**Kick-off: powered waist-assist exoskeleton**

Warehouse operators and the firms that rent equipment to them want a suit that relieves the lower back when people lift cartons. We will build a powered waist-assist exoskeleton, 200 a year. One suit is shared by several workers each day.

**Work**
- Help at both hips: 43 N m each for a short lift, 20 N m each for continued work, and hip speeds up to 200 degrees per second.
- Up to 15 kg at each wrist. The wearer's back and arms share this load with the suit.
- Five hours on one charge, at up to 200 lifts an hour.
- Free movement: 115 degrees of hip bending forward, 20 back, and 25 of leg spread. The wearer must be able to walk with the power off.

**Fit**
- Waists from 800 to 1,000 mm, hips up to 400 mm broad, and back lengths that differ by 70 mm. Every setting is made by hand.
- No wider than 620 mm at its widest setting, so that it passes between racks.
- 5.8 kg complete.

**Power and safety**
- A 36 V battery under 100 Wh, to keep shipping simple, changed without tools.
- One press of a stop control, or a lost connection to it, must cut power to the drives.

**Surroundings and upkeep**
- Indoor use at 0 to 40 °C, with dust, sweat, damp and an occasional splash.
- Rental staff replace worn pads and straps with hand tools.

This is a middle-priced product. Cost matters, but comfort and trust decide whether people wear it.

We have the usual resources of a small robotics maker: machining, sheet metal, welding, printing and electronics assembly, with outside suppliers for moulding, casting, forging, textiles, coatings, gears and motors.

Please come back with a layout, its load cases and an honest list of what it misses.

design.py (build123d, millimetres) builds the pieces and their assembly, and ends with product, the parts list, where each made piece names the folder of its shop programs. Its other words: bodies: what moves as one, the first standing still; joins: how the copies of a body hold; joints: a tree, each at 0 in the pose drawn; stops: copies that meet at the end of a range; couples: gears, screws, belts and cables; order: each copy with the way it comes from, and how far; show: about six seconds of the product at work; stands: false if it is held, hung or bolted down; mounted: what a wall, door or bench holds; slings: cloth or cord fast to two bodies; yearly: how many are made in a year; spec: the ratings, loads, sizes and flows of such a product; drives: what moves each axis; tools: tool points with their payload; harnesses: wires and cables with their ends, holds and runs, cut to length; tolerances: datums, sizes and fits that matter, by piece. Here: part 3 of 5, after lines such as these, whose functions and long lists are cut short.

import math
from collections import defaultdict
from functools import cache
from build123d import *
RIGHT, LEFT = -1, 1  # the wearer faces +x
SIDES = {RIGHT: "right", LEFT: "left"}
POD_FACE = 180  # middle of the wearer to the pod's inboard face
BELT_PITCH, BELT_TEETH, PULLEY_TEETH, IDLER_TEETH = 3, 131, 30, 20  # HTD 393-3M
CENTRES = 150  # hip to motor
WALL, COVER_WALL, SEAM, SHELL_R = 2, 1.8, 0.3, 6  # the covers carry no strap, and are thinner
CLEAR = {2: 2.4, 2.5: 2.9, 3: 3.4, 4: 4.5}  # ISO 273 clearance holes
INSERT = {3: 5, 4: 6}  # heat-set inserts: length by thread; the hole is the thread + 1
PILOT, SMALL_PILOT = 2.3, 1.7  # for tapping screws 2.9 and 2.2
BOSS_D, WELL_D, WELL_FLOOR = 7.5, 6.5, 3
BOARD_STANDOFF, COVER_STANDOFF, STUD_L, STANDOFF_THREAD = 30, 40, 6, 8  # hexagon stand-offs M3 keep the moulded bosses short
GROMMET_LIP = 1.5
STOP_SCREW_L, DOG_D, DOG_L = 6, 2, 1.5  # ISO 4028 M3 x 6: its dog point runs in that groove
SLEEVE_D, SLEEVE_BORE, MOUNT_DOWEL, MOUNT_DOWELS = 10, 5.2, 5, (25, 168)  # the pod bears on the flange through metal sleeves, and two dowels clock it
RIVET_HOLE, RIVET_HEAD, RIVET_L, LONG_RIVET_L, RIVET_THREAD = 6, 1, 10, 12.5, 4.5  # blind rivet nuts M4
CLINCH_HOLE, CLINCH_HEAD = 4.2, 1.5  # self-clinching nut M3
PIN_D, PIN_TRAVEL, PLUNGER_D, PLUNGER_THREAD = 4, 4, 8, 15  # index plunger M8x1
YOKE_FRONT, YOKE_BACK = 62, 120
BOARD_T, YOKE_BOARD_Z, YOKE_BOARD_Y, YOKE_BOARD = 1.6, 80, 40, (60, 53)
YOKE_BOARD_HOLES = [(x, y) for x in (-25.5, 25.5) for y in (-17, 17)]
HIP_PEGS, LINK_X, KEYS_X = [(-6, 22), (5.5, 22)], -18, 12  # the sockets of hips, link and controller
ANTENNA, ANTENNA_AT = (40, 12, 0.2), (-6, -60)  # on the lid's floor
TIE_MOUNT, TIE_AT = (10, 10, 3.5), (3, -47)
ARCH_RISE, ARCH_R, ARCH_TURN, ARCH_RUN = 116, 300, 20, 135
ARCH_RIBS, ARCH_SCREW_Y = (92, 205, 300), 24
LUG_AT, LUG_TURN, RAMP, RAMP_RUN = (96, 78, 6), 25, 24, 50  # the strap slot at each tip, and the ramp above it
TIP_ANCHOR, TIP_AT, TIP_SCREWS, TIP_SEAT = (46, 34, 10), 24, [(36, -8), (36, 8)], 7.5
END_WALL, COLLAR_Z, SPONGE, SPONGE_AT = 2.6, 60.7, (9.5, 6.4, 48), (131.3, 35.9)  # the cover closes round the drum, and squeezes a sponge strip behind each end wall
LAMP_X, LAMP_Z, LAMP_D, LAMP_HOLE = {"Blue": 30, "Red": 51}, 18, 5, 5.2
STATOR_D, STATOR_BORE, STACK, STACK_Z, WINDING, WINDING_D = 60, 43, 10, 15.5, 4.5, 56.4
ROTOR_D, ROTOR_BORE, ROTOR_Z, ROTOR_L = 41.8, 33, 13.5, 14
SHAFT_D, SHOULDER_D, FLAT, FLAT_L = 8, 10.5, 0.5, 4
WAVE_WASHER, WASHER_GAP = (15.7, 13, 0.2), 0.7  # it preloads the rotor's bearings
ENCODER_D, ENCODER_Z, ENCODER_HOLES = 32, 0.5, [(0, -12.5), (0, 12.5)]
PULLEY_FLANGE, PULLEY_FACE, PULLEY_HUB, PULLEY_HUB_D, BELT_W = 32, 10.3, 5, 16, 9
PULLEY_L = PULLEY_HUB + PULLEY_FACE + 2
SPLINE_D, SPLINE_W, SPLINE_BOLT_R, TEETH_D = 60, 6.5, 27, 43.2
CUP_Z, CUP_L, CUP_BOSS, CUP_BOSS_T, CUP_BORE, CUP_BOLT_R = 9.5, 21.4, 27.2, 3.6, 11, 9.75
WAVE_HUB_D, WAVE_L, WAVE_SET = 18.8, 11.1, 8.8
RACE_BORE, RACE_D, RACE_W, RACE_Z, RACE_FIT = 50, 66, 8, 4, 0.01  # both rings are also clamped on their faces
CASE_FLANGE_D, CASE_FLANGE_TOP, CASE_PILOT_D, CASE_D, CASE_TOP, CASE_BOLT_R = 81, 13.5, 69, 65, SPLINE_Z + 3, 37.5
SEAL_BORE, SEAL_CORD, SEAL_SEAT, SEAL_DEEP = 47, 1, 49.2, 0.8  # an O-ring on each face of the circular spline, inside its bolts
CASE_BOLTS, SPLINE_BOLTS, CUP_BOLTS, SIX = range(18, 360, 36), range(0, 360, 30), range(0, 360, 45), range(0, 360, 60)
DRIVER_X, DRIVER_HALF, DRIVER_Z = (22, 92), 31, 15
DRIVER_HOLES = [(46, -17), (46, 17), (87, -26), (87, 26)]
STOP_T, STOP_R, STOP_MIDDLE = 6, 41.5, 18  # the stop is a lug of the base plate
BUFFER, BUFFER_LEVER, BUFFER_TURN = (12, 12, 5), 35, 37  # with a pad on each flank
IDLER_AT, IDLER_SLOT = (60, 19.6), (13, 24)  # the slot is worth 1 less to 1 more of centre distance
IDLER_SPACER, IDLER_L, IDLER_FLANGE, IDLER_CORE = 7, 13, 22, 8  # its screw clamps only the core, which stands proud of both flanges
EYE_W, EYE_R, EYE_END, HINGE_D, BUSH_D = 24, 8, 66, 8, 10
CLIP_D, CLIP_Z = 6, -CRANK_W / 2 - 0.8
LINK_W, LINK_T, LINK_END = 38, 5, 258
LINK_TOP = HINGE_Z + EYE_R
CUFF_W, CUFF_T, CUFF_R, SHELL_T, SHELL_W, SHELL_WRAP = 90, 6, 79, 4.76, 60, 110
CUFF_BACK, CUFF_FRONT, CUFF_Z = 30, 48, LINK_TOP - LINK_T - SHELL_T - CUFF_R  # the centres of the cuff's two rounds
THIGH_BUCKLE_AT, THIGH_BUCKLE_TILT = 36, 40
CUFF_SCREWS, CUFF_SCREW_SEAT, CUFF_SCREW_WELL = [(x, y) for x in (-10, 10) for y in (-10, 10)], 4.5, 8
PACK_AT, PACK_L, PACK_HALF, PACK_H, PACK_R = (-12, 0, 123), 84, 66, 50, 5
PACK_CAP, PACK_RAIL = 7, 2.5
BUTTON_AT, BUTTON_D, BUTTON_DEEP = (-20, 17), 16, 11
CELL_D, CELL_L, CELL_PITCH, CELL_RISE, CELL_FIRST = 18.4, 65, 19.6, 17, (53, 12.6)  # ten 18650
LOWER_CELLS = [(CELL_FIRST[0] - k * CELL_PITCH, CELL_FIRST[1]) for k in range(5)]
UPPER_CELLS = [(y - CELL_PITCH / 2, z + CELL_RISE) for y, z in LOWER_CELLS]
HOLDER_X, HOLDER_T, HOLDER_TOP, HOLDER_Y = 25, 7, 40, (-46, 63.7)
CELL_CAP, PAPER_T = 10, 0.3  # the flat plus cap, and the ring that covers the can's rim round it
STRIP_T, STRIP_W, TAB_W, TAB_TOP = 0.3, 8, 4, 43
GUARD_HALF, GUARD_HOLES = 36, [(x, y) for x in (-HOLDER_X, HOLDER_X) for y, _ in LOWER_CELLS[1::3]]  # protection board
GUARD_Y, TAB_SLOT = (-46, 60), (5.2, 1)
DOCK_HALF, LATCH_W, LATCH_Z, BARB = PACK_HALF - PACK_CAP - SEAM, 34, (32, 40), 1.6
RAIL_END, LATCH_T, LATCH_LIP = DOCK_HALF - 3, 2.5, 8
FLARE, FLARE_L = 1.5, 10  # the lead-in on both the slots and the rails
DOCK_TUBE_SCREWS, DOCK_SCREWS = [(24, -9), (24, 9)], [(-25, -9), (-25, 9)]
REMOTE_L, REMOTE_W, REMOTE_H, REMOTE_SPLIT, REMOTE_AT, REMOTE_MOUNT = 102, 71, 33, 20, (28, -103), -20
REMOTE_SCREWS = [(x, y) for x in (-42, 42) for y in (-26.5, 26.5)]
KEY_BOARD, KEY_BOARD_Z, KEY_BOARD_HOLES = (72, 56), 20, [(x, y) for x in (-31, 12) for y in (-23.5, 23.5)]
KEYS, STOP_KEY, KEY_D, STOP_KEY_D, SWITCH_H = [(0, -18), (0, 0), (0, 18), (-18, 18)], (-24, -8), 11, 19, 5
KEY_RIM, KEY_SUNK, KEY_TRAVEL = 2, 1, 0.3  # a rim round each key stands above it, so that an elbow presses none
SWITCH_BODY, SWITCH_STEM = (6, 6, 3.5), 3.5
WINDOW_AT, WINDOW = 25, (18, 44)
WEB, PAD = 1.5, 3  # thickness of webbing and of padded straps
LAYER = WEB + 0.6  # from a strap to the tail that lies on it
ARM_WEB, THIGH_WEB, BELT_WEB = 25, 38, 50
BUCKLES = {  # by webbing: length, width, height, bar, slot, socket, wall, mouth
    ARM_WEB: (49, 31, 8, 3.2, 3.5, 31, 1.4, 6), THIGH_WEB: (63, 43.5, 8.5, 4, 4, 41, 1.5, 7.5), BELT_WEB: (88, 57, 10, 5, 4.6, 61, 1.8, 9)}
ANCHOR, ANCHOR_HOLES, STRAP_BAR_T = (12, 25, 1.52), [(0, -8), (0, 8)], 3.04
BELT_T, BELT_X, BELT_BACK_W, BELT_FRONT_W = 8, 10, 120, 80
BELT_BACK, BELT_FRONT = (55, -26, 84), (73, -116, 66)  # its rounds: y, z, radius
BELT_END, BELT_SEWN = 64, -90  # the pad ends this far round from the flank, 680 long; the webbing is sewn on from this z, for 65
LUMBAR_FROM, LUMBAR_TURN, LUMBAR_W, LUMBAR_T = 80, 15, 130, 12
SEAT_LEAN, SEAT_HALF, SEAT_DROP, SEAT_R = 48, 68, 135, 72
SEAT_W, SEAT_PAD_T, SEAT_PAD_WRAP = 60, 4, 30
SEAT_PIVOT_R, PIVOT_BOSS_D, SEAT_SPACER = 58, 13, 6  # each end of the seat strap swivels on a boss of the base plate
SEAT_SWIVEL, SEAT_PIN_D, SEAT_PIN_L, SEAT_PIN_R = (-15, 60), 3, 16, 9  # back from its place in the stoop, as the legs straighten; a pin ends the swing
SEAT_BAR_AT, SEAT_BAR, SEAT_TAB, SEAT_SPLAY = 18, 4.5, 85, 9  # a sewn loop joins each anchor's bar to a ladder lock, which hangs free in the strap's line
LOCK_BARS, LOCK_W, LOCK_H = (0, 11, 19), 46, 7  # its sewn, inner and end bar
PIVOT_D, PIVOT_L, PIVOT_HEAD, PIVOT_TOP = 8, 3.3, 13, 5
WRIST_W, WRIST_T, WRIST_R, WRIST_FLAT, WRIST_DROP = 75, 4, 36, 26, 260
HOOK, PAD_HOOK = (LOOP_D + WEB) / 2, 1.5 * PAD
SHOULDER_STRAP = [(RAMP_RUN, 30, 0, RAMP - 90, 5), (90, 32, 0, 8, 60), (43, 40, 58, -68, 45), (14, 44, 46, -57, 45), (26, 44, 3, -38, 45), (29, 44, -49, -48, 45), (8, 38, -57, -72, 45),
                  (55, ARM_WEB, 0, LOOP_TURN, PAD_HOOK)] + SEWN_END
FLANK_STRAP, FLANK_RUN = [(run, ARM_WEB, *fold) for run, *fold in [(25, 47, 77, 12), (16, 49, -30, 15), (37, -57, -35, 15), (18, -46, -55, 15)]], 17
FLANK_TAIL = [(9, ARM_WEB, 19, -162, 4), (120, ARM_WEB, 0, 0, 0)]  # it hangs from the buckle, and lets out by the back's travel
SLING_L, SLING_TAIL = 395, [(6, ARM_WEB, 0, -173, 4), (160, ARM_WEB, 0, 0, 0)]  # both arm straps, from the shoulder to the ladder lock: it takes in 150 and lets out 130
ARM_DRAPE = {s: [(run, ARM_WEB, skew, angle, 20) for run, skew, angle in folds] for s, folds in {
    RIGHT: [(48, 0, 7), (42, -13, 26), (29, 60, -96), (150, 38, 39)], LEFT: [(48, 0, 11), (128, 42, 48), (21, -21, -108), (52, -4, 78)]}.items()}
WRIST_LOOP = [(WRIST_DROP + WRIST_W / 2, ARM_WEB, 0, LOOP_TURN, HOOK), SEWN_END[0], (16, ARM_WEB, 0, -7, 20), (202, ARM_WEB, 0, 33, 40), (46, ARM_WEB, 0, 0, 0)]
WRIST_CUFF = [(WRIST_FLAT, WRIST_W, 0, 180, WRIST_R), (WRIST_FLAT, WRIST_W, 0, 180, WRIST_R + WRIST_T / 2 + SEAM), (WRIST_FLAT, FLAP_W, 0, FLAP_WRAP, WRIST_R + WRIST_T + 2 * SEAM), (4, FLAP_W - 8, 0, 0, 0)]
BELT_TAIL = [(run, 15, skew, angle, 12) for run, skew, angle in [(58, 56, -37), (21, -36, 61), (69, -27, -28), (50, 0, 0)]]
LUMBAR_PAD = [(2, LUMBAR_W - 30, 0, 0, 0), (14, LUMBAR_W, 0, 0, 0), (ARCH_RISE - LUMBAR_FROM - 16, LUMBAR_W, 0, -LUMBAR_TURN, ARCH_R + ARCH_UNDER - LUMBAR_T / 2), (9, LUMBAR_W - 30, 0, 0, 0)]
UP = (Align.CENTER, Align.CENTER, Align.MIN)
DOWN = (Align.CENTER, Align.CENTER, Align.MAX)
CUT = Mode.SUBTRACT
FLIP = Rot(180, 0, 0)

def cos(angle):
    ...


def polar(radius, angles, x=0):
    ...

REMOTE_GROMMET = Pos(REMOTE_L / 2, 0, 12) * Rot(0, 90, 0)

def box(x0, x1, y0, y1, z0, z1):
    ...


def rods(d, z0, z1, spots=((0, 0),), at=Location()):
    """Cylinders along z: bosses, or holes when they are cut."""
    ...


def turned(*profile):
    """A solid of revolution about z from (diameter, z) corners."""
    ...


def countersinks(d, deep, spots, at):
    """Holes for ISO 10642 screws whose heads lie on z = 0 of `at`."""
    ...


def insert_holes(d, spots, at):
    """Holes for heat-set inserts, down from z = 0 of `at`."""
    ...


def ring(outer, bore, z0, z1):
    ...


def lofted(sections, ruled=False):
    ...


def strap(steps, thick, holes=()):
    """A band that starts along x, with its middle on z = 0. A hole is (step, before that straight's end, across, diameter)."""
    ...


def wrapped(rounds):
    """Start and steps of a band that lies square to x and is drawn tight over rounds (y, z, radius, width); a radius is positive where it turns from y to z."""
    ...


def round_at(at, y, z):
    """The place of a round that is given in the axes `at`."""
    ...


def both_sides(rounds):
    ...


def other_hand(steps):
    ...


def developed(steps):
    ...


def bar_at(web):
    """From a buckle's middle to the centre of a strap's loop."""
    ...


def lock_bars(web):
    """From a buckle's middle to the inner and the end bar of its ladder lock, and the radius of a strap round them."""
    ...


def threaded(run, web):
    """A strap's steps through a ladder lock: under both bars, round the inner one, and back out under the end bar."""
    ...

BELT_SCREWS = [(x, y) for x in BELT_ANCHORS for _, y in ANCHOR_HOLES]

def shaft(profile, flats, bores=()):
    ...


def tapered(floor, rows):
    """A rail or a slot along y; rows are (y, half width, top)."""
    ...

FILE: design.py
def make_battery_dock():
    floor, rail = YOKE_BACK - PACK_AT[2], PACK_L / 2 + PACK_RAIL + SEAM
    with BuildPart() as dock:
        add(box(-rail - 2.5, rail + 2.5, -DOCK_HALF, DOCK_HALF, floor, PACK_RAIL + 2.5))
        add([box(-rail, rail, -PACK_HALF, RAIL_END, -SEAM, PACK_RAIL + SEAM), box(PACK_RAIL - rail, rail - PACK_RAIL, -PACK_HALF, PACK_HALF, -SEAM, PACK_H)], mode=CUT)
        add([tapered(-SEAM, [(-DOCK_HALF, half + FLARE, top + FLARE), (FLARE_L - DOCK_HALF, half, top)]) for half, top in ((rail, PACK_RAIL + SEAM), (rail - PACK_RAIL, PACK_H))], mode=CUT)
        with BuildSketch(Plane.XZ):  # the latch tongue, which leans out at its end for a fingertip
            knee, lip = LATCH_Z[1] + 1, rail + LATCH_LIP
            Polygon((rail, 0), (rail + LATCH_T, 0), (rail + LATCH_T, knee - 1.5), (lip + 1.5, knee + 3), (lip, knee + 5), (rail, knee), align=None)
        extrude(amount=LATCH_W / 2, both=True)
        with BuildSketch(Plane.XY.offset(LATCH_Z[0])):  # its barb, with a lead-in
            Polygon((rail, 5 - LATCH_W / 2), (rail, LATCH_W / 2 - 5), (PACK_L / 2 - BARB, LATCH_W / 2 - 5), (PACK_L / 2 - BARB, 0), align=None)
        extrude(amount=LATCH_Z[1] - LATCH_Z[0])
        with BuildSketch():
            with Locations((0, -34), (0, 34)):
                RectangleRounded(56, 30, 6)
        extrude(amount=floor, mode=CUT)
        add(countersinks(4, 4, DOCK_TUBE_SCREWS + DOCK_SCREWS, Pos(-PACK_AT[0], 0, -SEAM)), mode=CUT)
    return dock.part


def make_cell_holder():
    with BuildPart() as holder:
        add(box(-HOLDER_T / 2, HOLDER_T / 2, *HOLDER_Y, WALL + 0.1, HOLDER_TOP))
        add(rods(CELL_D + 0.2, -HOLDER_T, HOLDER_T, LOWER_CELLS + UPPER_CELLS, Plane.YZ.location), mode=CUT)
        add(rods(SMALL_PILOT, HOLDER_TOP - 5.6, HOLDER_TOP, [(0, y) for _, y in GUARD_HOLES[:2]]), mode=CUT)
    return holder.part


def cell_strip(tab, link=False):
    """A nickel-plated strip, spot-welded on a cell's end, with a tab up into the protection board."""
    with BuildPart() as strip:
        with BuildSketch():
            Circle(STRIP_W / 2)
            Rectangle(TAB_W, tab, align=(Align.CENTER, Align.MIN))
            if link:
                SlotCenterPoint((CELL_PITCH / 4, -CELL_RISE / 2), (0, 0), STRIP_W)
        extrude(amount=STRIP_T)
    return strip.part


def make_cell_link():
    return cell_strip(TAB_TOP - UPPER_CELLS[0][1], link=True)


def make_plus_tab():
    return cell_strip(TAB_TOP - UPPER_CELLS[0][1])


def make_minus_tab():
    return cell_strip(TAB_TOP - LOWER_CELLS[0][1])


# ---------------------------------------------------------------- hand controller

REMOTE_MOUNTS = [(BELT_X - REMOTE_AT[0] + y, REMOTE_MOUNT) for _, y in ANCHOR_HOLES]


def remote_body(inset=0.0):
    with BuildPart() as body:
        with BuildSketch(Plane.XY.offset(inset)):
            RectangleRounded(REMOTE_L - 2 * inset, REMOTE_W - 2 * inset, 12 - inset)
        extrude(amount=REMOTE_H - 2 * inset)
        fillet(body.edges().group_by(Axis.Z)[-1], 5 - inset)
    return body.part


@cache
def remote_halves():
    outer, inner = remote_body(), remote_body(WALL)
    return outer.cut(inner.cut(*rods(BOSS_D, 0, REMOTE_H, REMOTE_SCREWS), *rods(6, 0, KEY_BOARD_Z, KEY_BOARD_HOLES), *rods(BOSS_D, 0, 8, REMOTE_MOUNTS)))


def make_controller_case():
    whole = remote_halves()
    with BuildPart() as case:
        add(whole)
        split(bisect_by=Plane.XY.offset(REMOTE_SPLIT), keep=Keep.BOTTOM)
        add(countersinks(3, REMOTE_SPLIT, REMOTE_SCREWS, FLIP) + rods(4, 0, INSERT[3] + 1.5, REMOTE_MOUNTS), mode=CUT)
        add(rods(PILOT, KEY_BOARD_Z - 10, KEY_BOARD_Z, KEY_BOARD_HOLES) + rods(6, -3, 0, at=REMOTE_GROMMET), mode=CUT)
    return case.part


def make_controller_lid():
    whole = remote_halves()
    with BuildPart() as lid:
        add(whole)
        split(bisect_by=Plane.XY.offset(REMOTE_SPLIT))
        add(insert_holes(3, REMOTE_SCREWS, Pos(0, 0, REMOTE_SPLIT) * FLIP), mode=CUT)
        for d, places in ((KEY_D, KEYS), (STOP_KEY_D, [STOP_KEY])):
            add(rods(d + 2 * (SEAM + WALL), REMOTE_H, REMOTE_H + KEY_RIM, places))
            add(rods(d + 2 * SEAM, REMOTE_H - WALL, REMOTE_H + KEY_RIM, places), mode=CUT)
        for more, deep in ((0.4, 1), (-4, WALL)):
            with BuildSketch(Plane((WINDOW_AT, 0, REMOTE_H))):
                RectangleRounded(WINDOW[0] + more, WINDOW[1] + more, 3 + more / 2)
            extrude(amount=-deep, mode=CUT)
    return lid.part


def key_cap(d):
    """Its stem is trimmed to the switch on the bench."""
    foot, collar, top = KEY_BOARD_Z + BOARD_T + SWITCH_H, REMOTE_H - WALL, REMOTE_H + KEY_RIM - KEY_SUNK
    with BuildPart() as key:
        add(turned((0, foot), (5, foot), (5, collar - 1.5), (d + 2.5, collar - 1.5), (d + 2.5, collar), (d, collar), (d, top), (0, top)))
        fillet(key.edges().group_by(Axis.Z)[-1], 1)
    return key.part


def make_key():
    return key_cap(KEY_D)


def make_stop_key():
    return key_cap(STOP_KEY_D)


def make_controller_window():
    with BuildPart() as pane:
        with BuildSketch():
            RectangleRounded(*WINDOW, 3)
        extrude(amount=1)
    return pane.part


# ---------------------------------------------------------------- bare circuit boards

TAB_X = (CELL_L + TAB_SLOT[1]) / 2
TAB_SLOTS = [(-TAB_X, LOWER_CELLS[0][0])] + [(x, y) for y, _ in UPPER_CELLS for x in (TAB_X, -TAB_X)]  # from the pack's minus to its plus


def bare_board(length, width, holes, middle=(0, 0), hole_d=3.2, cuts=()):
    with BuildPart() as board:
        with BuildSketch(Plane(middle)):
            RectangleRounded(length, width, 2)
        extrude(amount=BOARD_T)
        add([*rods(hole_d, 0, BOARD_T, holes), *cuts], mode=CUT)
    return board.part


def make_driver_board():
    return bare_board(DRIVER_X[1] - DRIVER_X[0], 2 * DRIVER_HALF, DRIVER_HOLES, (sum(DRIVER_X) / 2, 0), cuts=rods(CASE_D + 1.5, 0, BOARD_T))


def make_power_board():
    return bare_board(*YOKE_BOARD, YOKE_BOARD_HOLES, cuts=rods(3, 0, BOARD_T, HIP_PEGS))


def make_main_board():
    return bare_board(*YOKE_BOARD, YOKE_BOARD_HOLES)


def make_key_board():
    return bare_board(*KEY_BOARD, KEY_BOARD_HOLES)


def make_protection_board():
    slots = [extrude(Pos(x, y) * SlotOverall(*TAB_SLOT, rotation=90), BOARD_T) for x, y in TAB_SLOTS]
    return bare_board(2 * GUARD_HALF, GUARD_Y[1] - GUARD_Y[0], GUARD_HOLES, (0, sum(GUARD_Y) / 2), 2.4, slots)


def make_encoder_board():
    with BuildPart() as board:
        Cylinder(ENCODER_D / 2, BOARD_T, align=UP)
        add(rods(2.2, 0, BOARD_T, ENCODER_HOLES), mode=CUT)
    return board.part


# ---------------------------------------------------------------- harness: each band is its steps, its thickness and its holes

BELT_TIP = Pos(0, *BELT_FRONT[:2]) * Rot(-BELT_END, 0, 0)
(BELT_START, BELT_STEPS), (LINING_START, LINING_STEPS) = (wrapped(both_sides([
    (*round_at(BELT_TIP, BELT_FRONT[2] + out, -2), 0, BELT_FRONT_W), (*BELT_FRONT[:2], BELT_FRONT[2] + out, BELT_FRONT_W), (*BELT_BACK[:2], BELT_BACK[2] + out, BELT_BACK_W)])) for out in ((BELT_T - PAD) / 2, -PAD / 2))
web_r, fold_r, (inner_bar, end_bar, bar_r) = BELT_FRONT[2] + (BELT_T + WEB) / 2, 1.5 * WEB, lock_bars(BELT_WEB)

BELT_BUCKLE_Z = BELT_FRONT[1] - web_r - LAYER - bar_r
fold_at = round_at(Pos(0, *BELT_FRONT[:2]) * Rot(-28, 0, 0), web_r + LAYER + fold_r + 0.1, 0)
BELT_WEB_START, BELT_WEB_STEPS = wrapped([(*spot, BELT_WEB) for spot in [  # each tail is 190 long and lies doubled: from 880 the belt takes in to 700 and lets out to 1150
    (BELT_FRONT[0] + web_r, BELT_SEWN, 0), (*BELT_FRONT[:2], -web_r), (end_bar, BELT_BUCKLE_Z, bar_r + LAYER), (inner_bar, BELT_BUCKLE_Z, bar_r), (end_bar, BELT_BUCKLE_Z, -bar_r), (*BELT_FRONT[:2], web_r + LAYER),
    (*fold_at, -fold_r), (*BELT_FRONT[:2], -web_r - LAYER - 2 * fold_r), (BELT_FRONT[0] - 2, BELT_FRONT[1] - web_r - LAYER - 2 * fold_r, 0)]])
SEAT_RUN = Pos(0, STOP_T + SEAT_SPACER + PIVOT_L / 2 - POD_FACE, -SEAT_BAR_AT) * Rot(SEAT_SPLAY - 90, 0, 0)  # from the right anchor's bar: y along the strap, z inboard
SEAT_LOCK, SEAT_ROUND = SEAT_RUN * Pos(0, SEAT_TAB, 0), Pos(0, -SEAT_HALF, -SEAT_DROP) * Rot(-SEAT_PAD_WRAP, 0, 0)
bar_r = lock_bars(THIGH_WEB)[2]
hook_r, pad_r = bar_r + LAYER / 2, SEAT_R - (WEB + SEAT_PAD_T) / 2
inner_at, end_at, seat_at = (*(round_at(SEAT_LOCK, y, 0) for y in LOCK_BARS[1:]), round_at(SEAT_ROUND, 0, 0))
SEAT_START, SEAT_STEPS = wrapped(both_sides([(*spot, THIGH_WEB) for spot in [  # each end takes in 70 and lets out 60
    (*round_at(SEAT_ROUND, 2, -SEAT_R - LAYER), 0), (*seat_at, -SEAT_R - LAYER), (*end_at, bar_r), (*inner_at, -bar_r), (*end_at, -bar_r - LAYER), (*seat_at, SEAT_R)]]))
SEAT_PAD_START, SEAT_PAD_STEPS = wrapped(both_sides([(*round_at(SEAT_ROUND, -2, -pad_r), 0, SEAT_W), (*seat_at, pad_r, SEAT_W)]))
SEAT_TAB_START = SEAT_RUN * Pos(0, 14, bar_r) * Rot(0, 0, 90)
SEAT_TAB_STEPS = [(SEAT_TAB - 14, THIGH_WEB, 0, -180, bar_r), (SEAT_TAB + SEAM, THIGH_WEB, 0, -180, hook_r), (SEAT_TAB - 14, THIGH_WEB, 0, 0, 0)]  # its ends lap by 57, under a box stitch
pad_r, pad_gap = CUFF_R - CUFF_T / 2, (CUFF_BACK + CUFF_FRONT) / 2
CUFF_START, CUFF_STEPS = wrapped([(*spot, CUFF_W) for spot in [(pad_gap - 1, CUFF_Z - pad_r, 0), (CUFF_BACK, CUFF_Z, -pad_r), (CUFF_FRONT, CUFF_Z, -pad_r), (pad_gap + 1, CUFF_Z - pad_r, 0)]])
near_bar, bar_z = CUFF_FRONT + THIGH_BUCKLE_AT, LINK_TOP + WEB / 2 - HOOK
THIGH_BUCKLE = Pos(0, near_bar, bar_z) * Rot(-THIGH_BUCKLE_TILT, 0, 0) * Pos(0, bar_at(THIGH_WEB), 0)
web_r, (inner_bar, end_bar, bar_r) = CUFF_R + SHELL_T + WEB / 2, lock_bars(THIGH_WEB)
inner_at, end_at = (round_at(THIGH_BUCKLE, y, 0) for y in (inner_bar, end_bar))
THIGH_WEB_START, THIGH_WEB_STEPS = wrapped([(*spot, THIGH_WEB) for spot in [  # the tail is 180 long: the cuff lets out from 495 to 630
    (CUFF_FRONT - 2, CUFF_Z - web_r - LAYER, 0), (CUFF_FRONT, CUFF_Z, web_r + LAYER), (*end_at, -bar_r), (*inner_at, bar_r), (CUFF_FRONT, CUFF_Z, -web_r), (CUFF_BACK, CUFF_Z, -CUFF_R - WEB / 2),
    (-LINK_W / 2, bar_z, -HOOK), (near_bar, bar_z, -HOOK), (near_bar - 13, bar_z + 1.5, 0)]])
FLANK_START = Pos(ANCHOR[0] / 2, 0, 1.5 * WEB + STRAP_BAR_T) * Rot(0, 180, 0)
FLANK_STEPS = [(ANCHOR[0], ARM_WEB, 0, 180, (STRAP_BAR_T + WEB) / 2)] + FLANK_STRAP + threaded(FLANK_RUN, ARM_WEB) + FLANK_TAIL
ARM_STRAP = {s: drape + threaded(SLING_L - developed(drape), ARM_WEB) + SLING_TAIL for s, drape in ARM_DRAPE.items()}
tip_holes = [(0, RAMP_RUN - x, y, CLEAR[3]) for x, y in TIP_SCREWS]
flank_holes = [(step, FLANK_STEPS[step][0] - ANCHOR[0] / 2, y, CLEAR[3]) for step in (0, 1) for _, y in ANCHOR_HOLES]
belt_holes = [(2, BELT_BACK[0] + y, BELT_X - x, 4) for x, y in BELT_SCREWS] + [(1, BELT_BACK[1] - REMOTE_AT[1] + REMOTE_MOUNT, y, 4) for _, y in ANCHOR_HOLES]
lining_holes = [(*place, 21) for *place, _ in belt_holes]  # the strap plates lie sunk in the foam
BANDS = {
    "waist belt": (BELT_STEPS, PAD, belt_holes), "belt lining": (LINING_STEPS, BELT_T - PAD, lining_holes),
    "belt strap": (BELT_WEB_STEPS, WEB), "belt tail": (BELT_TAIL, WEB), "seat strap": (SEAT_STEPS, WEB), "seat tab": (SEAT_TAB_STEPS, WEB), "seat pad": (SEAT_PAD_STEPS, SEAT_PAD_T),
    "lumbar pad": (LUMBAR_PAD, LUMBAR_T, [(2, 10, y, 12) for y in (-48, 48)] + [(2, ARCH_RISE - ARCH_RIBS[0], s * ARCH_SCREW_Y, 9) for s in SIDES]),
    "thigh cuff": (CUFF_STEPS, CUFF_T), "thigh strap": (THIGH_WEB_STEPS, WEB, [(6, near_bar - y, x, CLEAR[4]) for x, y in CUFF_SCREWS]),
    "right shoulder strap": (SHOULDER_STRAP, PAD, tip_holes), "left shoulder strap": (other_hand(SHOULDER_STRAP), PAD, tip_holes),
    "right flank strap": (FLANK_STEPS, WEB, flank_holes), "left flank strap": (other_hand(FLANK_STEPS), WEB, flank_holes),
    "right arm strap": (ARM_STRAP[RIGHT], WEB), "left arm strap": (ARM_STRAP[LEFT], WEB), "wrist loop": (WRIST_LOOP, WEB), "wrist cuff": (WRIST_CUFF, WRIST_T),
}


def make_waist_belt():
    return strap(*BANDS["waist belt"])


def make_belt_lining():
    return strap(*BANDS["belt lining"])


def make_belt_strap():
    return strap(*BANDS["belt strap"])


def make_belt_tail():
    return strap(*BANDS["belt tail"])


def make_seat_strap():
    return strap(*BANDS["seat strap"])


def make_seat_tab():
    return strap(*BANDS["seat tab"])


def make_seat_pad():
    return strap(*BANDS["seat pad"])


def make_lumbar_pad():
    return strap(*BANDS["lumbar pad"])


def make_thigh_cuff():
    return strap(*BANDS["thigh cuff"])


def make_thigh_strap():
    return strap(*BANDS["thigh strap"])


def make_right_shoulder_strap():
    return strap(*BANDS["right shoulder strap"])


def make_left_shoulder_strap():
    return mirror(make_right_shoulder_strap(), Plane.XZ)


def make_right_flank_strap():
    return strap(*BANDS["right flank strap"])


def make_left_flank_strap():
    return mirror(make_right_flank_strap(), Plane.XZ)


def make_right_arm_strap():
    return strap(*BANDS["right arm strap"])


def make_left_arm_strap():
    return strap(*BANDS["left arm strap"])


def make_wrist_loop():
    return strap(*BANDS["wrist loop"])


def make_wrist_cuff():
    return strap(*BANDS["wrist cuff"])


# ---------------------------------------------------------------- bought parts

def make_screw(standard, d, length):
    """ISO 4762 cap, ISO 7380 button, ISO 10642 countersunk and ISO 4026 set screws, and pan-head tapping screws."""
    cap, socket = {2: 3.8, 2.5: 4.5, 3: 5.5, 4: 7}.get(d), {2: 1.5, 2.5: 2, 3: 2.5, 4: 3}.get(d)
    head, key = {
        "ISO4762": ([(d, 0), (cap, 0), (cap, d)], socket),
        "ISO7380": ([(d, 0), (1.9 * d, 0), (1.9 * d, 0.1 * d), (1.6 * d, 0.33 * d), (0.9 * d, 0.55 * d)], (d + 1) / 2),
        "ISO10642": ([(d, -0.62 * d), (2.24 * d, 0)], (d + 1) / 2),
        "ISO4026": ([(d, 0)], d / 2),
        "TAPPING": ([(d, 0), (1.9 * d, 0), (1.9 * d, 0.48 * d), (1.25 * d, 0.83 * d)], 0.7 * d)}[standard]
    with BuildPart() as screw:
        add(turned((0, -length), (0.76 * d, -length), (d, 0.12 * d - length), *head, (0, head[-1][1])))
        with BuildSketch(Plane.XY.offset(head[-1][1])):
            RegularPolygon(key / 2, 6, major_radius=False)
        extrude(amount=-0.4 * d, mode=CUT)
    return screw.part


def make_stop_screw():
    body = make_screw("ISO4026", 3, STOP_SCREW_L - DOG_L)
    with BuildPart() as screw:
        add([body, *rods(DOG_D, -STOP_SCREW_L, DOG_L - STOP_SCREW_L)])
    return screw.part


def make_sleeve(outer, bore, z0, z1):
    """Inserts, spacers, shims, paper rings and ring magnets."""
    with BuildPart() as sleeve:
        add(ring(outer, bore, z0, z1))
    return sleeve.part


def make_bearing_ring(size, outer):
    bore, between, outside, width = size
    track, low, high = between - 0.2 * (between - bore), 0.4 * width, 0.6 * width
    with BuildPart() as race:
        if outer:
            add([ring(outside, between + 0.4, 0, width), ring(outside, track + 0.04, low + 0.02, high - 0.02)])
        else:
            add(ring(between, bore, 0, width))
            add(ring(outside, track, low, high), mode=CUT)
    return race.part


def make_plug(d, length, edge=0.2):
    """Dowels and disc magnets."""
    with BuildPart() as plug:
        Cylinder(d / 2, length, align=UP)
        chamfer(plug.edges().filter_by(GeomType.CIRCLE), edge)
    return plug.part


def make_hinge_bush():
    with BuildPart() as bush:
        add(turned((HINGE_D + 0.03, -9), (BUSH_D - 0.6, -9), (BUSH_D, -8.2), (BUSH_D, 0), (15, 0), (15, 1), (HINGE_D + 0.03, 1)))
    return bush.part


def make_stop_buffer():
    with BuildPart() as buffer:
        Box(*BUFFER, align=DOWN)
    return buffer.part


def make_cover_seal():
    with BuildPart() as seal:
        Box(*SPONGE, align=UP)
    return seal.part


def make_wave_washer():
    outer, bore, thick = WAVE_WASHER
    section, swing = Plane.XZ * Face.make_rect((outer - bore) / 2, thick), (WASHER_GAP + 0.1 - thick) / 2
    wave = lofted([Rot(0, 0, a) * Pos((outer + bore) / 4, 0, swing * (cos(3 * a) - 1) - thick / 2) * section for a in range(0, 121, 10)])
    with BuildPart() as washer:
        add([Rot(0, 0, a) * wave for a in (0, 120, 240)])
    return washer.part


def make_rivet_nut(length):
    with BuildPart() as nut:
        add(turned((4, -length), (5.1, -length), (5.9, 0.4 - length), (5.9, 0), (9, 0), (9, RIVET_HEAD), (4.7, RIVET_HEAD), (4.7, RIVET_THREAD - length), (4, RIVET_THREAD - length)))
        with Locations((0, 0, 0.2 - length / 2)):
            with PolarLocations(2.95, 24):  # knurl
                Box(0.3, 0.35, length - 0.6, mode=CUT)
    return nut.part


def make_standoff(length):
    with BuildPart() as standoff:
        with BuildSketch():
            RegularPolygon(5.5 / 2, 6, major_radius=False)
        extrude(amount=length)
        add(turned((0, -STUD_L), (2.3, -STUD_L), (3, 0.35 - STUD_L), (3, 0), (0, 0)))
        add(rods(3, length - STANDOFF_THREAD, length), mode=CUT)
    return standoff.part


def make_clinch_nut():
    with BuildPart() as nut:
        add(turned((3, -0.9), (CLINCH_HOLE, -0.9), (CLINCH_HOLE, 0), (6.3, 0), (6.3, CLINCH_HEAD), (3, CLINCH_HEAD)))
    return nut.part


def make_e_clip():
    with BuildPart() as clip:
        add(ring(2 * CLIP_D, CLIP_D, 0, 0.7))
        add(box(0, CLIP_D, -2.6, 2.6, 0, 1), mode=CUT)
    return clip.part


def make_o_ring():
    with BuildPart() as seal:
        Torus((SEAL_BORE + SEAL_CORD) / 2, SEAL_CORD / 2)
    return seal.part


def make_grommet(hole, bore, panel=WALL):
    outer = hole + 3
    with BuildPart() as grommet:
        add(ring(outer, bore, -panel - GROMMET_LIP, GROMMET_LIP))
        fillet(grommet.edges().filter_by(GeomType.CIRCLE), 0.7)
        add(ring(outer + 1, hole, -panel, 0), mode=CUT)
    return grommet.part


def make_stator_stack():
    with BuildPart() as stack:
        add(ring(STATOR_D, STATOR_BORE, 0, STACK))
        with PolarLocations(STATOR_BORE / 2, 18):
            Box(2.4, 1.2, STACK, align=UP, mode=CUT)
    return stack.part


def make_stator_windings():
    with BuildPart() as windings:
        add([ring(WINDING_D, STATOR_BORE + 2.6, z, z + WINDING) for z in (-WINDING, STACK)])
        with Locations((0, 0, -WINDING), (0, 0, STACK + WINDING)):
            with PolarLocations(WINDING_D / 2 - 3, 18, 10):
                Box(8, 0.9, 1.5 * WINDING, mode=CUT)
    return windings.part


def make_rotor_ring():
    with BuildPart() as rotor:
        add(ring(ROTOR_D, ROTOR_BORE, 0, ROTOR_L))
        with PolarLocations(ROTOR_D / 2, 20):
            Box(4.8, 0.5, ROTOR_L, align=UP, mode=CUT)
    return rotor.part


def make_circular_spline():
    with BuildPart() as spline:
        add(ring(SPLINE_D, TEETH_D + 0.1, 0, SPLINE_W))
        add(rods(3.5, 0, SPLINE_W, polar(SPLINE_BOLT_R, SPLINE_BOLTS)), mode=CUT)
    return spline.part


def make_flexspline():
    d, t = 0.993 * TEETH_D, 0.012 * TEETH_D  # over the teeth, and the cup's wall
    with BuildPart() as cup:
        add(turned((CUP_BORE, -CUP_L), (CUP_BOSS, -CUP_L), (CUP_BOSS, t / 2 - CUP_L), (d - 8 * t, t / 2 - CUP_L), (d - t, 4 * t - CUP_L), (d - t, -t), (d, 0), (d, SPLINE_W), (d - 3 * t, SPLINE_W),
                   (d - 3 * t, 4.5 * t - CUP_L), (d - 9 * t, 1.5 * t - CUP_L), (CUP_BOSS, 1.5 * t - CUP_L), (CUP_BOSS, CUP_BOSS_T - CUP_L), (CUP_BORE, CUP_BOSS_T - CUP_L)))
        add(rods(CLEAR[4], -CUP_L, 0, polar(CUP_BOLT_R, CUP_BOLTS)), mode=CUT)
    return cup.part


def make_wave_generator():
    balls = 0.82 * TEETH_D
    with BuildPart() as plug:
        add([ring(TEETH_D - 2.2, SHAFT_D, 0, SPLINE_W - 0.3), ring(WAVE_HUB_D, SHAFT_D, 0, WAVE_L)])
        add(ring(balls + 2.4, balls - 2.4, SPLINE_W / 2, SPLINE_W), mode=CUT)
        with Locations((0, 0, SPLINE_W / 2 + 0.2)):
            with PolarLocations(balls / 2, 23):
                Sphere(1.5)
        add([rods(3, 0, WAVE_HUB_D, at=Rot(0, 0, turn) * Pos(0, 0, WAVE_SET) * Rot(0, 90, 0))[0] for turn in (0, -90)], mode=CUT)
    return plug.part


def make_race(outer):
    """One ring of the four-point output bearing."""
    pitch = (RACE_D + RACE_BORE) / 2
    with BuildPart() as race:
        add(ring(RACE_D, pitch + 2.4, 0, RACE_W) if outer else ring(pitch - 2.4, RACE_BORE, 0, RACE_W))
        chamfer(race.edges().filter_by(GeomType.CIRCLE), 0.3)
        with Locations((0, 0, RACE_W / 2)):
            Torus(pitch / 2, 2.08, mode=CUT)
    return race.part


def make_race_balls():
    pitch = (RACE_D + RACE_BORE) / 2
    with BuildPart() as cage:
        add(ring(pitch + 1.4, pitch - 1.4, 3.2, 6.4))
        with Locations((0, 0, RACE_W / 2)):
            with PolarLocations(pitch / 2, 26):
                Sphere(2)
    return cage.part


PITCH_R, IDLER_R = (teeth * BELT_PITCH / (2 * math.pi) for teeth in (PULLEY_TEETH, IDLER_TEETH))


def toothed(radius, teeth, bore):
    with BuildSketch() as wheel:
        Circle(radius - 0.38)
        Circle(bore / 2, mode=CUT)
        with PolarLocations(radius - 0.38, teeth):
            SlotOverall(2.56, 1.95, mode=CUT)
    return wheel.sketch


def make_pulley():
    teeth = toothed(PITCH_R, PULLEY_TEETH, SHAFT_D)
    with BuildPart() as pulley:
        add([ring(PULLEY_HUB_D, SHAFT_D, 0, PULLEY_HUB), *(ring(PULLEY_FLANGE, SHAFT_D, z, z + 1) for z in (PULLEY_HUB, PULLEY_L - 1))])
        extrude(Pos(0, 0, PULLEY_HUB + 1) * teeth, PULLEY_FACE)
        add(rods(3, 0, PULLEY_HUB_D, at=Pos(0, 0, PULLEY_HUB / 2) * Rot(0, 90, 0)), mode=CUT)
    return pulley.part


IDLER_TRACKS = (2.5, IDLER_L - 3.5)


def make_idler_wheel():
    teeth, bore = toothed(IDLER_R, IDLER_TEETH, IDLER_CORE + 0.4), IDLER_CORE + 0.4
    with BuildPart() as wheel:
        extrude(Pos(0, 0, 1.5) * teeth, IDLER_L - 3)
        add([ring(IDLER_FLANGE, bore, z, z + 1) for z in (0.5, IDLER_L - 1.5)] + [ring(bore, IDLER_CORE - 0.56, z + 0.02, z + 0.98) for z in IDLER_TRACKS])
    return wheel.part


def make_idler_core():
    with BuildPart() as core:
        add(ring(IDLER_CORE, 4.05, 0, IDLER_L))
        add([ring(IDLER_CORE, IDLER_CORE - 0.6, z, z + 1) for z in IDLER_TRACKS], mode=CUT)
    return core.part


def make_flange_nut():
    with BuildPart() as nut:
        with BuildSketch():
            RegularPolygon(3.5, 6, major_radius=False)
        extrude(amount=4.6)
        add(turned((0, 0), (10, 0), (10, 0.8), (7, 1.5), (0, 1.5)))
        Hole(2)
    return nut.part


# The belt's pitch line, from the gear's pulley round the motor's pulley and the idler: (straight, turn, radius)
BELT_RUNS = [(run, turn, radius) for run, _, _, turn, radius in wrapped([(*spot, 0) for spot in [(0, 0, PITCH_R), (CENTRES, 0, PITCH_R), (*IDLER_AT, IDLER_R), (0, 0, PITCH_R), (CENTRES, 0, PITCH_R)]])[1][:-1]]


def on_belt(s):
    """The pitch line, s along the belt; y points inward."""
    at = Pos(0, -PITCH_R)
    for run, turn, radius in BELT_RUNS:
        at *= Pos(min(max(s, 0), run), radius) * Rot(0, 0, min(max(math.degrees((s - run) / radius), 0), turn)) * Pos(0, -radius)
        s -= run + math.radians(turn) * radius
    return at


BELT_LENGTHS = [length for run, turn, radius in BELT_RUNS for length in (run, math.radians(turn) * radius)]
IDLER_TOOTH = on_belt(((sum(BELT_LENGTHS[:3]) + BELT_LENGTHS[3] / 2) // BELT_PITCH + 0.5) * BELT_PITCH)


def make_toothed_belt():
    spot = lambda s, depth: tuple((on_belt(s) * Pos(0, depth)).position)[:2]
    tooth, ends = [(-0.95, 0.37), (-0.5, 1.5), (0.5, 1.5), (0.95, 0.37)], [sum(BELT_LENGTHS[:k]) for k in range(7)]
    with BuildPart() as belt:
        with BuildSketch():
            with BuildLine():
                for start, meets, leaves in zip(ends[::2], ends[1::2], ends[2::2]):
                    Line(spot(start, -0.8), spot(meets, -0.8))
                    ThreePointArc(spot(meets, -0.8), spot((meets + leaves) / 2, -0.8), spot(leaves, -0.8))
            make_face()
            Polygon(*[spot((k + 0.5) * BELT_PITCH + u, depth) for k in range(BELT_TEETH) for u, depth in tooth], align=None, mode=CUT)
        extrude(amount=BELT_W / 2, both=True)
    return belt.part


def make_plunger_body():
    with BuildPart() as body:
        Cylinder(PLUNGER_D / 2, PLUNGER_THREAD, align=DOWN)
        with BuildSketch():
            RegularPolygon(5, 6, major_radius=False)
        extrude(amount=5)
        Hole(PIN_D / 2 + 0.03)
    return body.part


def make_plunger_pin():
    tip = -PLUNGER_THREAD - PIN_TRAVEL
    with BuildPart() as pin:
        add(turned((0, tip), (PIN_D - 0.6, tip), (PIN_D, tip + 0.3), (PIN_D, 5.3), (11, 5.3), (11, 11), (18, 15), (18, 22.3), (0, 22.3)))
        fillet(pin.edges().group_by(Axis.Z)[-1], 5)
    return pin.part


def make_cell():
    rim = CELL_L - PAPER_T
    with BuildPart() as cell:
        add(turned((0, 0), (CELL_D - 0.8, 0), (CELL_D, 0.5), (CELL_D, rim - 0.5), (CELL_D - 0.8, rim), (CELL_CAP, rim), (CELL_CAP, CELL_L), (0, CELL_L)))
    return cell.part


def make_battery_button():
    with BuildPart() as button:
        add(turned((0, -BUTTON_DEEP), (BUTTON_D, -BUTTON_DEEP), (BUTTON_D, 0), (20, 0), (20, 1), (17, 2.5), (12.5, 2.5), (12.5, 1.5), (12, 1.5), (12, 3), (0, 3.6)))
    return button.part


def make_button_nut():
    with BuildPart() as nut:
        with BuildSketch():
            RegularPolygon(9.5, 6, major_radius=False)
            Circle(BUTTON_D / 2, mode=CUT)
        extrude(amount=3)
    return nut.part


def make_light_pipe():
    with BuildPart() as pipe:
        add(turned((0, -10.5), (LAMP_D, -10.5), (LAMP_D, 0), (LAMP_D + 4, 0), (LAMP_D + 4, 3), (0, 3)))
        fillet(pipe.edges().group_by(Axis.Z)[-1], 2.5)
    return pipe.part


def make_tie_mount():
    length, width, high = TIE_MOUNT
    with BuildPart() as mount:
        Box(length, width, 1.2, align=UP)
        Box(6, 4, high, align=UP)
        add(box(-1.6, 1.6, -width, width, 1.2, high - 0.9), mode=CUT)
    return mount.part


def make_antenna():
    with BuildPart() as film:
        Box(*ANTENNA, align=UP)
    return film.part


def make_tact_switch():
    with BuildPart() as switch:
        Box(*SWITCH_BODY, align=UP)
        Cylinder(SWITCH_STEM / 2, SWITCH_H, align=UP)
    return switch.part


def make_stop_switch():
    with BuildPart() as switch:
        Box(*SWITCH_BODY, align=UP)
        add(rods(SWITCH_STEM + 0.1, 1 - KEY_TRAVEL, SWITCH_H), mode=CUT)
    return switch.part


def make_stop_switch_stem():
    with BuildPart() as stem:
        add(rods(SWITCH_STEM, 1, SWITCH_H))
    return stem.part


def prong_pocket(web):
    """Its depth; the belt's socket has a ladder lock behind it, the others one bar."""
    _, _, _, bar, slot, socket, *_ = BUCKLES[web]
    return socket - 0.6 * bar - (bar + slot) * (2 if web == BELT_WEB else 1)


def ladder_lock(web, end, inward):
    """The window and the two bars at one end of a buckle."""
    _, _, high, bar, slot, *_ = BUCKLES[web]
    bars = rods(bar, -web / 2 - 1, web / 2 + 1, [(end + inward * (bar / 2 + k * (bar + slot)), high / 2) for k in (0, 1)], Rot(90, 0, 0))
    return box(end, end + inward * 2 * (bar + slot), -web / 2 - 0.5, web / 2 + 0.5, -1, high + 1), bars


def make_ladder_lock():
    bar = BUCKLES[THIGH_WEB][3]
    with BuildPart() as lock:
        with BuildSketch(Plane.YZ):
            SlotCenterPoint((LOCK_BARS[-1] / 2, 0), (0, 0), LOCK_H)
        extrude(amount=LOCK_W / 2, both=True)
        Box(THIGH_WEB + 1, 4 * LOCK_BARS[-1], LOCK_H, mode=CUT)
        add(rods(bar, -LOCK_W / 2, LOCK_W / 2, [(y, 0) for y in LOCK_BARS], Plane.YZ.location))
    return lock.part


def make_buckle_socket(web):
    _, width, high, bar, slot, long, wall, mouth = BUCKLES[web]
    deep, (window, bars) = prong_pocket(web), ladder_lock(web, -long, 1)
    with BuildPart() as socket:
        with BuildSketch():
            RectangleRounded(long, width, 0.1 * width, align=(Align.MAX, Align.CENTER))
            with Locations([(-mouth - 0.45 * (deep - mouth), s * 0.62 * width) for s in SIDES]):  # bays for the fingers
                Ellipse(0.42 * (deep - mouth), 0.27 * width, mode=CUT)
        extrude(amount=high)
        with BuildSketch(Plane.XZ):
            Polygon((0, 0), (0, high), (-0.7 * deep, high), (-long, 0.72 * high), (-long, 0.28 * high), (-0.7 * deep, 0), align=None)
        extrude(amount=width, both=True, mode=Mode.INTERSECT)
        fillet(socket.faces().sort_by(Axis.Z)[-1].edges() + socket.faces().sort_by(Axis.Z)[0].edges(), 0.06 * high)
        add([box(-deep, 0, -0.42 * width, 0.42 * width, wall, high - wall), box(-mouth - 0.86 * (deep - mouth), -mouth, -width, width, wall, high - wall)], mode=CUT)
        if web == BELT_WEB:
            add(window, mode=CUT)
            add(bars)
        else:
            add(box(bar - long, bar + slot - long, -web / 2 - 0.5, web / 2 + 0.5, -1, high + 1), mode=CUT)
    return socket.part


def make_buckle_plug(web):
    length, width, high, _, _, socket, wall, mouth = BUCKLES[web]
    tip, base, outer, inner = prong_pocket(web) - 1, length - socket, 0.42 * width - 0.2, 0.33 * width - 0.2
    window, bars = ladder_lock(web, base, -1)
    with BuildPart() as plug:
        with BuildSketch(Plane.XY.offset(wall + 0.2)):
            for s in SIDES:  # prongs, each with a shoulder behind the socket's mouth
                with BuildLine():
                    Polyline((1, s * inner), (1, s * outer), (-mouth - 0.2, s * outer), (-mouth - 0.2, s * width / 2))
                    Spline((-mouth - 0.2, s * width / 2), (-(mouth + tip) / 2, s * 0.47 * width), (-tip, s * 0.24 * width))
                    Polyline((-tip, s * 0.24 * width), (-tip, s * 0.17 * width), (-(mouth + tip) / 2, s * inner), (1, s * inner))
                make_face()
            with Locations((1 - 0.42 * tip, 0)):
                Rectangle(0.84 * tip, 0.12 * width)
        extrude(amount=high - 2 * wall - 0.4)
        with BuildSketch(Plane.XZ):
            Polygon((0.1, 0), (0.1, high), (0.2 * base, high), (base, 0.7 * high), (base, 0.3 * high), (0.2 * base, 0), align=None)
        extrude(amount=width / 2, both=True)
        fillet(plug.edges().group_by(Axis.X)[-1].filter_by(Axis.Z), 0.1 * width)
        add(window, mode=CUT)
        add(bars)
    return plug.part


# ---------------------------------------------------------------- parts list

GREY, DARK, BLACK = "#6f7585 plastic", "#45464c plastic", "#1c1c1f plastic"
SILVER, BLACK_METAL, CLOTH = "aluminium", "black anodised", "#1a1a1c fabric"
A6061, A7075 = "aluminium 6061-T6", "aluminium 7075-T6"
MADE = [
    ("PA6-GF30", GREY, "Yoke shell, Yoke lid, Shoulder head"),  # the shells that carry straps
    ("PA6", GREY, "Right yoke arm, Left yoke arm, Right arm lid, Left arm lid, Arch shell, Arch lid, Head lid"),
    ("PA6", DARK, "Right pod cover, Left pod cover"),
    ("acetal (POM)", BLACK, "Slide liner"),
    ("PA12", BLACK, "Crank guard, Tip anchor, Loom guide, Battery dock, Controller case, Controller lid"),
    ("PA12", BLACK, "Battery case, Battery cap, Cell holder"),  # flame-retardant powder
    ("PA12", "light grey plastic", "Key"),
    ("PA12", "#c0281e plastic", "Stop key"),
    (A6061, SILVER, "Motor drum, Motor cap, Motor shield, Gear case, Gear lid, Cuff block, Cross tube, Back tube, Root doubler, Plunger boss, Bridge"),
    (A6061, BLACK_METAL, "Width slider, Back slider, Strap plate, Strap bar, Seat anchor, Thigh shell"),
    (A7075, BLACK_METAL, "Right base plate, Left base plate, Right hip flange, Left hip flange, Output crank, Thigh link"),
    (A7075, SILVER, "Output hub, Cup clamp, Rotor shaft"),
    ("stainless steel 303", "stainless steel", "Input shaft, Seat pivot"),
    ("stainless steel 304", "stainless steel", "Nut plate, Nut bar"),
    ("stainless steel 420", "stainless steel", "Hinge pin"),  # bar bought quenched and tempered, 600 MPa at yield
    ("steel DC01", "nickel", "Cell link, Plus tab, Minus tab"),
    ("acrylic", "clear", "Controller window"),
    ("FR4", "green plastic", "Driver board, Encoder board, Power board, Main board, Protection board, Key board"),
    ("foam", CLOTH, "Belt lining, Lumbar pad, Seat pad, Thigh cuff, Wrist cuff"),  # a laminate: the nylon cloth on both faces carries the pull
    ("fabric", CLOTH, "Waist belt, Right shoulder strap, Left shoulder strap"),  # cut with the warp along them
    ("fabric", CLOTH, "Belt strap, Belt tail, Seat strap, Seat tab, Thigh strap, Wrist loop, Right flank strap, Left flank strap, Right arm strap, Left arm strap"),  # polyester webbing off the roll
]
PIECES = {name: {"folder": name.lower().replace(" ", "_"), "material": material, "finish": finish} for material, finish, names in MADE for name in names.split(", ")}
PIECES["Slide liner"]["flexible"] = True


def thread(d, pitch, start, end, male=False):
    return {"male": male, "d": d, "pitch": pitch, "from": start, "to": end}


def unit(name, material, finish, grams, *threads, **more):
    return {"bought": name, "material": material, "finish": finish, "grams": grams, **({"threads": list(threads)} if threads else {}), **more}


SCREW_NAMES = {"ISO4762": "Cap screw M", "ISO7380": "Button screw M", "ISO10642": "Countersunk screw M", "ISO4026": "Set screw M", "TAPPING": "Tapping screw "}
MOTOR_KIT = "frameless torque motor 60 x 10, bore 33, 0.5 N m, 5.5 A, run at 36 V"  # the hip's peak asks 0.9 N m and 9.6 A of it, for a second
GEAR_SET = "strain wave reducer, cup component set 17, 80 to 1, 22 N m"
RACE = "thin section bearing 50 x 66 x 8, four-point, sealed, 5 kN"
PLUNGER = "index plunger M8x1, pin 4, travel 4, no rest position"
IDLER = "toothed idler pulley HTD 3M, 20 teeth, 9 mm belt, flanged, on two ball bearings, bore 4"
BUTTON = "low panel push button 16 mm, momentary, 42 V 1 A, with leads and nut"
STOP_SWITCH = "surface-mount key switch 6 x 6 x 5, normally closed, 5 N, 50 mA"
PIECES |= {
    "Stator stack": unit(MOTOR_KIT, "laminated silicon steel", "steel", 67.9),
    "Stator windings": unit(MOTOR_KIT, "copper, potted", "copper", 70),
    "Rotor ring": unit(MOTOR_KIT, "steel ring with neodymium magnets", "nickel", 53.6),
    "Circular spline": unit(GEAR_SET, "cast iron", "grey steel", 75),
    "Flexspline": unit(GEAR_SET, "alloy steel", "bright steel", 30),
    "Wave generator": unit(GEAR_SET, "bearing steel", "bright steel", 45, thread(3, 0.5, [SHAFT_D / 2, 0, WAVE_SET], [WAVE_HUB_D / 2, 0, WAVE_SET]), thread(3, 0.5, [0, -SHAFT_D / 2, WAVE_SET], [0, -WAVE_HUB_D / 2, WAVE_SET])),
    "Output bearing outer ring": unit(RACE, "bearing steel", "ground steel", 29.2),
    "Output bearing inner ring": unit(RACE, "bearing steel", "ground steel", 25.4),
    "Output bearing balls": unit(RACE, "steel balls in a brass cage", "brass", 7.8),
    "Bearing 688 outer ring": {"bought": "BEARING 688"}, "Bearing 688 inner ring": {"bought": "BEARING 688"},
    "Bearing 684 outer ring": {"bought": "BEARING 684"}, "Bearing 684 inner ring": {"bought": "BEARING 684"},
    "Pulley": unit("timing pulley HTD 3M, 30 teeth, 9 mm belt, bore 8, short hub", "aluminium 6061", "aluminium", 20, thread(3, 0.5, [SHAFT_D / 2, 0, PULLEY_HUB / 2], [PULLEY_HUB_D / 2, 0, PULLEY_HUB / 2])),
    "Toothed belt": unit(f"timing belt round-tooth 3 mm, 9 wide, endless, {BELT_PITCH * BELT_TEETH} long, {BELT_TEETH} teeth", "rubber", "black rubber", 7.8, flexible=True),
    "Idler wheel": unit(IDLER, "aluminium 6061", "aluminium", 8), "Idler core": unit(IDLER, "bearing steel", "ground steel", 1.5),
    "Idler spacer": unit("aluminium round spacer M4 x 7, plain, outside 10", "aluminium", "aluminium", 1.2),
    "Flange nut": unit("serrated flange nut M4, class 8, zinc plated", "steel, class 8", "zinc steel", 1.46, thread(4, 0.7, [0, 0, 0], [0, 0, 4.6])),
    "Cover seal": unit("self-adhesive closed-cell EPDM sponge strip {} x {}, cut to {}".format(*SPONGE), "foam", "black rubber", 0.5),
    "Rotor magnet": unit("sintered disc magnet 6 x 2.5, N35SH, magnetised across", "sintered neodymium", "nickel", 0.53),
    "Output magnet": unit("sintered ring magnet 58 x 50 x 3.5, N42SH, magnetised across", "sintered neodymium", "nickel", 17.8),
    "Shim": unit("shim ring 8 x 10.5 x 0.5", "spring steel", "bright steel", 0.15),  # picked in steps of 0.05 for the input shaft's end float
    "Wave washer": unit("wave washer 15.7 x 13 x 0.2, three waves, 1.2 free, 15 N at 0.7", "spring steel", "bright steel", 0.1, flexible=True),
    "Case seal": {"bought": f"ORING {SEAL_BORE}x{SEAL_CORD}"},
    "Dowel": {"bought": "ISO2338 4x12"}, "Mount dowel": {"bought": f"ISO2338 {MOUNT_DOWEL}x12"}, "Seat pin": {"bought": f"ISO2338 {SEAT_PIN_D}x{SEAT_PIN_L}"},
    "Mount sleeve": unit("aluminium round spacer M5 x 4, plain, outside 10", "aluminium", "aluminium", 0.62),
    "Seat spacer": unit("aluminium round spacer M4 x 6, plain, outside 12", "aluminium", "aluminium", 1.6),
    "Board spacer": unit("aluminium round spacer M3 x 10, plain, outside 6", "aluminium", "aluminium", 0.55),

    **{name: unit(f"male-female hexagon standoff M3 x {length} + {STUD_L}, 5.5 across flats, {material}", material, finish, grams,
                  thread(3, 0.5, [0, 0, 0], [0, 0, -STUD_L], male=True), thread(3, 0.5, [0, 0, length], [0, 0, length - STANDOFF_THREAD]))
       for name, length, material, finish, grams in (("Board stand-off", BOARD_STANDOFF, "pa6", "black plastic", 0.88), ("Cover stand-off", COVER_STANDOFF, "aluminium", "aluminium", 2.8))},
    "Stop buffer": unit("polyurethane pad 12 x 12 x 5, 70 Shore D", "rubber", "#c9892b rubber", 0.85),  # squeezed by 30% it takes about 5 J; the rotor brings 2.3 J at top speed
    "Hinge bush": unit("flanged plain bush 8 x 10 x 10, flange 15, plastic", "filled pa6 with solid lubricant", "dark grey plastic", 0.55),
    "Hinge clip": {"bought": "DIN6799 6"},
    "Plunger body": unit(PLUNGER, "zinc steel", "zinc steel", 6, thread(PLUNGER_D, 1, [0, 0, -1], [0, 0, -PLUNGER_THREAD], male=True)),
    "Plunger pin": unit(PLUNGER, "steel pin, blackened, with a pa6 knob", "black", 6),
    "Insert M3": {"bought": f"INSERT M3x{INSERT[3]}"}, "Insert M4": {"bought": f"INSERT M4x{INSERT[4]}"},
    "Clinch nut": {"bought": "CLINCH M3"},
    "Stop screw": unit(f"set screw with dog point, ISO 4028 M3 x {STOP_SCREW_L}, 45H", "alloy steel", "black zinc steel", 0.22, thread(3, 0.5, [0, 0, 0], [0, 0, DOG_L - STOP_SCREW_L], male=True)),
    "Rivet nut": unit("blind rivet nut M4, flat head, sheet 0.5-3, steel", "zinc steel", "zinc steel", 1.38, thread(4, 0.7, [0, 0, RIVET_THREAD - RIVET_L], [0, 0, -RIVET_L])),
    "Long rivet nut": unit("blind rivet nut M4, flat head, sheet 2.5-4.5, steel", "zinc steel", "zinc steel", 1.55, thread(4, 0.7, [0, 0, RIVET_THREAD - LONG_RIVET_L], [0, 0, -LONG_RIVET_L])),
    "Cell": unit("lithium-ion cell 18650, 3.6 V, 2.5 Ah, 20 A", "nickel-plated steel", "nickel", 45),
    "Cell ring": unit("self-adhesive fish-paper insulating ring 18 x 11 x 0.3", "vulcanised fibre", "#2f6b4f plastic", 0.06),
    "Battery button": unit(BUTTON, "stainless steel", "stainless steel", 9, thread(BUTTON_D, 1, [0, 0, 0], [0, 0, -BUTTON_DEEP], male=True)),
    "Button nut": unit(BUTTON, "brass", "nickel", 2, thread(BUTTON_D, 1, [0, 0, 0], [0, 0, 3])),
    "Red light pipe": unit("panel light pipe 5 x 10.5, red", "PC", "#ff3b30 plastic", 0.5),
    "Blue light pipe": unit("panel light pipe 5 x 10.5, blue", "PC", "#3d9bff plastic", 0.5),
    "Battery grommet": unit("rubber grommet for a 9 mm hole, bore 6", "rubber", "black rubber", 0.35),
    "Lead grommet": unit("rubber grommet for a 6 mm hole, bore 3.5", "rubber", "black rubber", 0.2),
    "Tie mount": unit("self-adhesive cable tie mount 10 x 10, for ties of 2.5", "pa6", "white plastic", 0.2),
    "Antenna": unit("self-adhesive flexible antenna 2.4 GHz, 40 x 12, with U.FL lead", "polyimide and copper", "black plastic", 0.2),
    "Tact switch": unit("surface-mount key switch 6 x 6 x 5, 5 N, 50 mA", "plastic with tinned brass legs", "black plastic", 0.3),
    "Stop switch": unit(STOP_SWITCH, "plastic with tinned brass legs", "black plastic", 0.25), "Stop switch stem": unit(STOP_SWITCH, "pa6", "black plastic", 0.05),
    "Ladder lock": unit(f"ladder lock {THIGH_WEB} mm, acetal, black", "pom", "black plastic", 3.8),
    **{f"Buckle {half} {web} mm": unit(f"{'dual-adjust ' * (web == BELT_WEB)}side-release buckle {web} mm, acetal, black", "pom", "black plastic", grams)
       for web, grams in ((ARM_WEB, 3), (THIGH_WEB, 6), (BELT_WEB, 12.5)) for half in ("socket", "plug")},
}


# ---------------------------------------------------------------- assembly, bench by bench

PLACES, BODIES, JOINS, GROUPS = defaultdict(list), defaultdict(list, frame=[]), [], []
X, Y, Z = Vector(1, 0, 0), Vector(0, 1, 0), Vector(0, 0, 1)
HERE = Location()


def point(at, *spot):
    return [round(v, 3) for v in (at * Pos(*spot or (0, 0, 0))).position]


def way(at, direction):
    return [round(v, 6) for v in (at * Pos(direction)).position - at.position]


def spots(places, at=HERE, z=0, turn=HERE):
    return [at * Pos(x, y, z) * turn for x, y in places]


def join(kind, firsts, second):
    JOINS.extend([first, second, kind] for first in ([firsts] if isinstance(firsts, str) else firsts))


class Bench:
    """A sub-assembly: it places copies in the axes `frame` and keeps the order in which they go in."""

    def __init__(self, name, frame, body):
        self.name, self.frame, self.body, self.steps = name, frame, body, []

    def copy(self, piece, at=HERE, body=None):
        PLACES[piece].append(self.frame * at)
        BODIES[body or self.body].append(f"{piece}-{len(PLACES[piece])}")
        return BODIES[body or self.body][-1]

    def step(self, copies, side=None, travel=40, **more):
        self.steps.append({"put": copies, **({"from": way(self.frame, side), "travel": travel} if side else {}), **more})
        return copies

    def put(self, piece, at=HERE, side=None, travel=40, body=None, **more):
        if isinstance(at, list):
            return self.step([self.copy(piece, one, body) for one in at], side, travel, **more)
        return self.step([self.copy(piece, at, body)], side, travel, **more)[0]

    def fit(self, piece, at, travel=20, body=None):
        """A part that goes in along its own axis."""
        return self.put(piece, at, Vector(way(at[0] if isinstance(at, list) else at, Z)), travel, body)

    def screws(self, standard, d, length, at, body=None, finish="black zinc steel"):
        """Cap screws are class 12.9, button and countersunk screws 10.9; all that go into metal take medium thread locker."""
        piece = f"{SCREW_NAMES[standard]}{d}x{length}"
        PIECES[piece] = {"bought": f"{standard} {'' if standard == 'TAPPING' else 'M'}{d}x{length}", "finish": finish}
        return self.fit(piece, at, length + 30 * (standard != "ISO4026") + 2, body)

    def inserts(self, d, at, shell):
        join("press", self.fit(f"Insert M{d}", at), shell)  # knurled, and melted in with a hot tip

    def bearing(self, size, z, side, shaft, outer_body):
        """Only the inner ring is pressed."""
        _, inner = self.step([self.copy(f"Bearing {size} outer ring", Pos(0, 0, z), outer_body), self.copy(f"Bearing {size} inner ring", Pos(0, 0, z))], side)
        join("press", inner, shaft)

    def band(self, piece, at, body=None):
        return self.put(piece, at, body=body, in_place="threaded")

    def buckle(self, web, at, body=None):
        """A closed buckle about its middle: the socket toward -x, the plug toward +x."""
        length, _, high, _, _, socket, *_ = BUCKLES[web]
        return self.step([self.copy(f"Buckle {half} {web} mm", at * Pos(socket - length / 2, 0, -high / 2), body) for half in ("socket", "plug")], Vector(way(at, Z)), 10)

    def take(self, other, side=None, travel=60, **more):
        GROUPS.append({"group": other.name, "steps": other.steps})
        self.step(["@" + other.name], side, travel, **more)
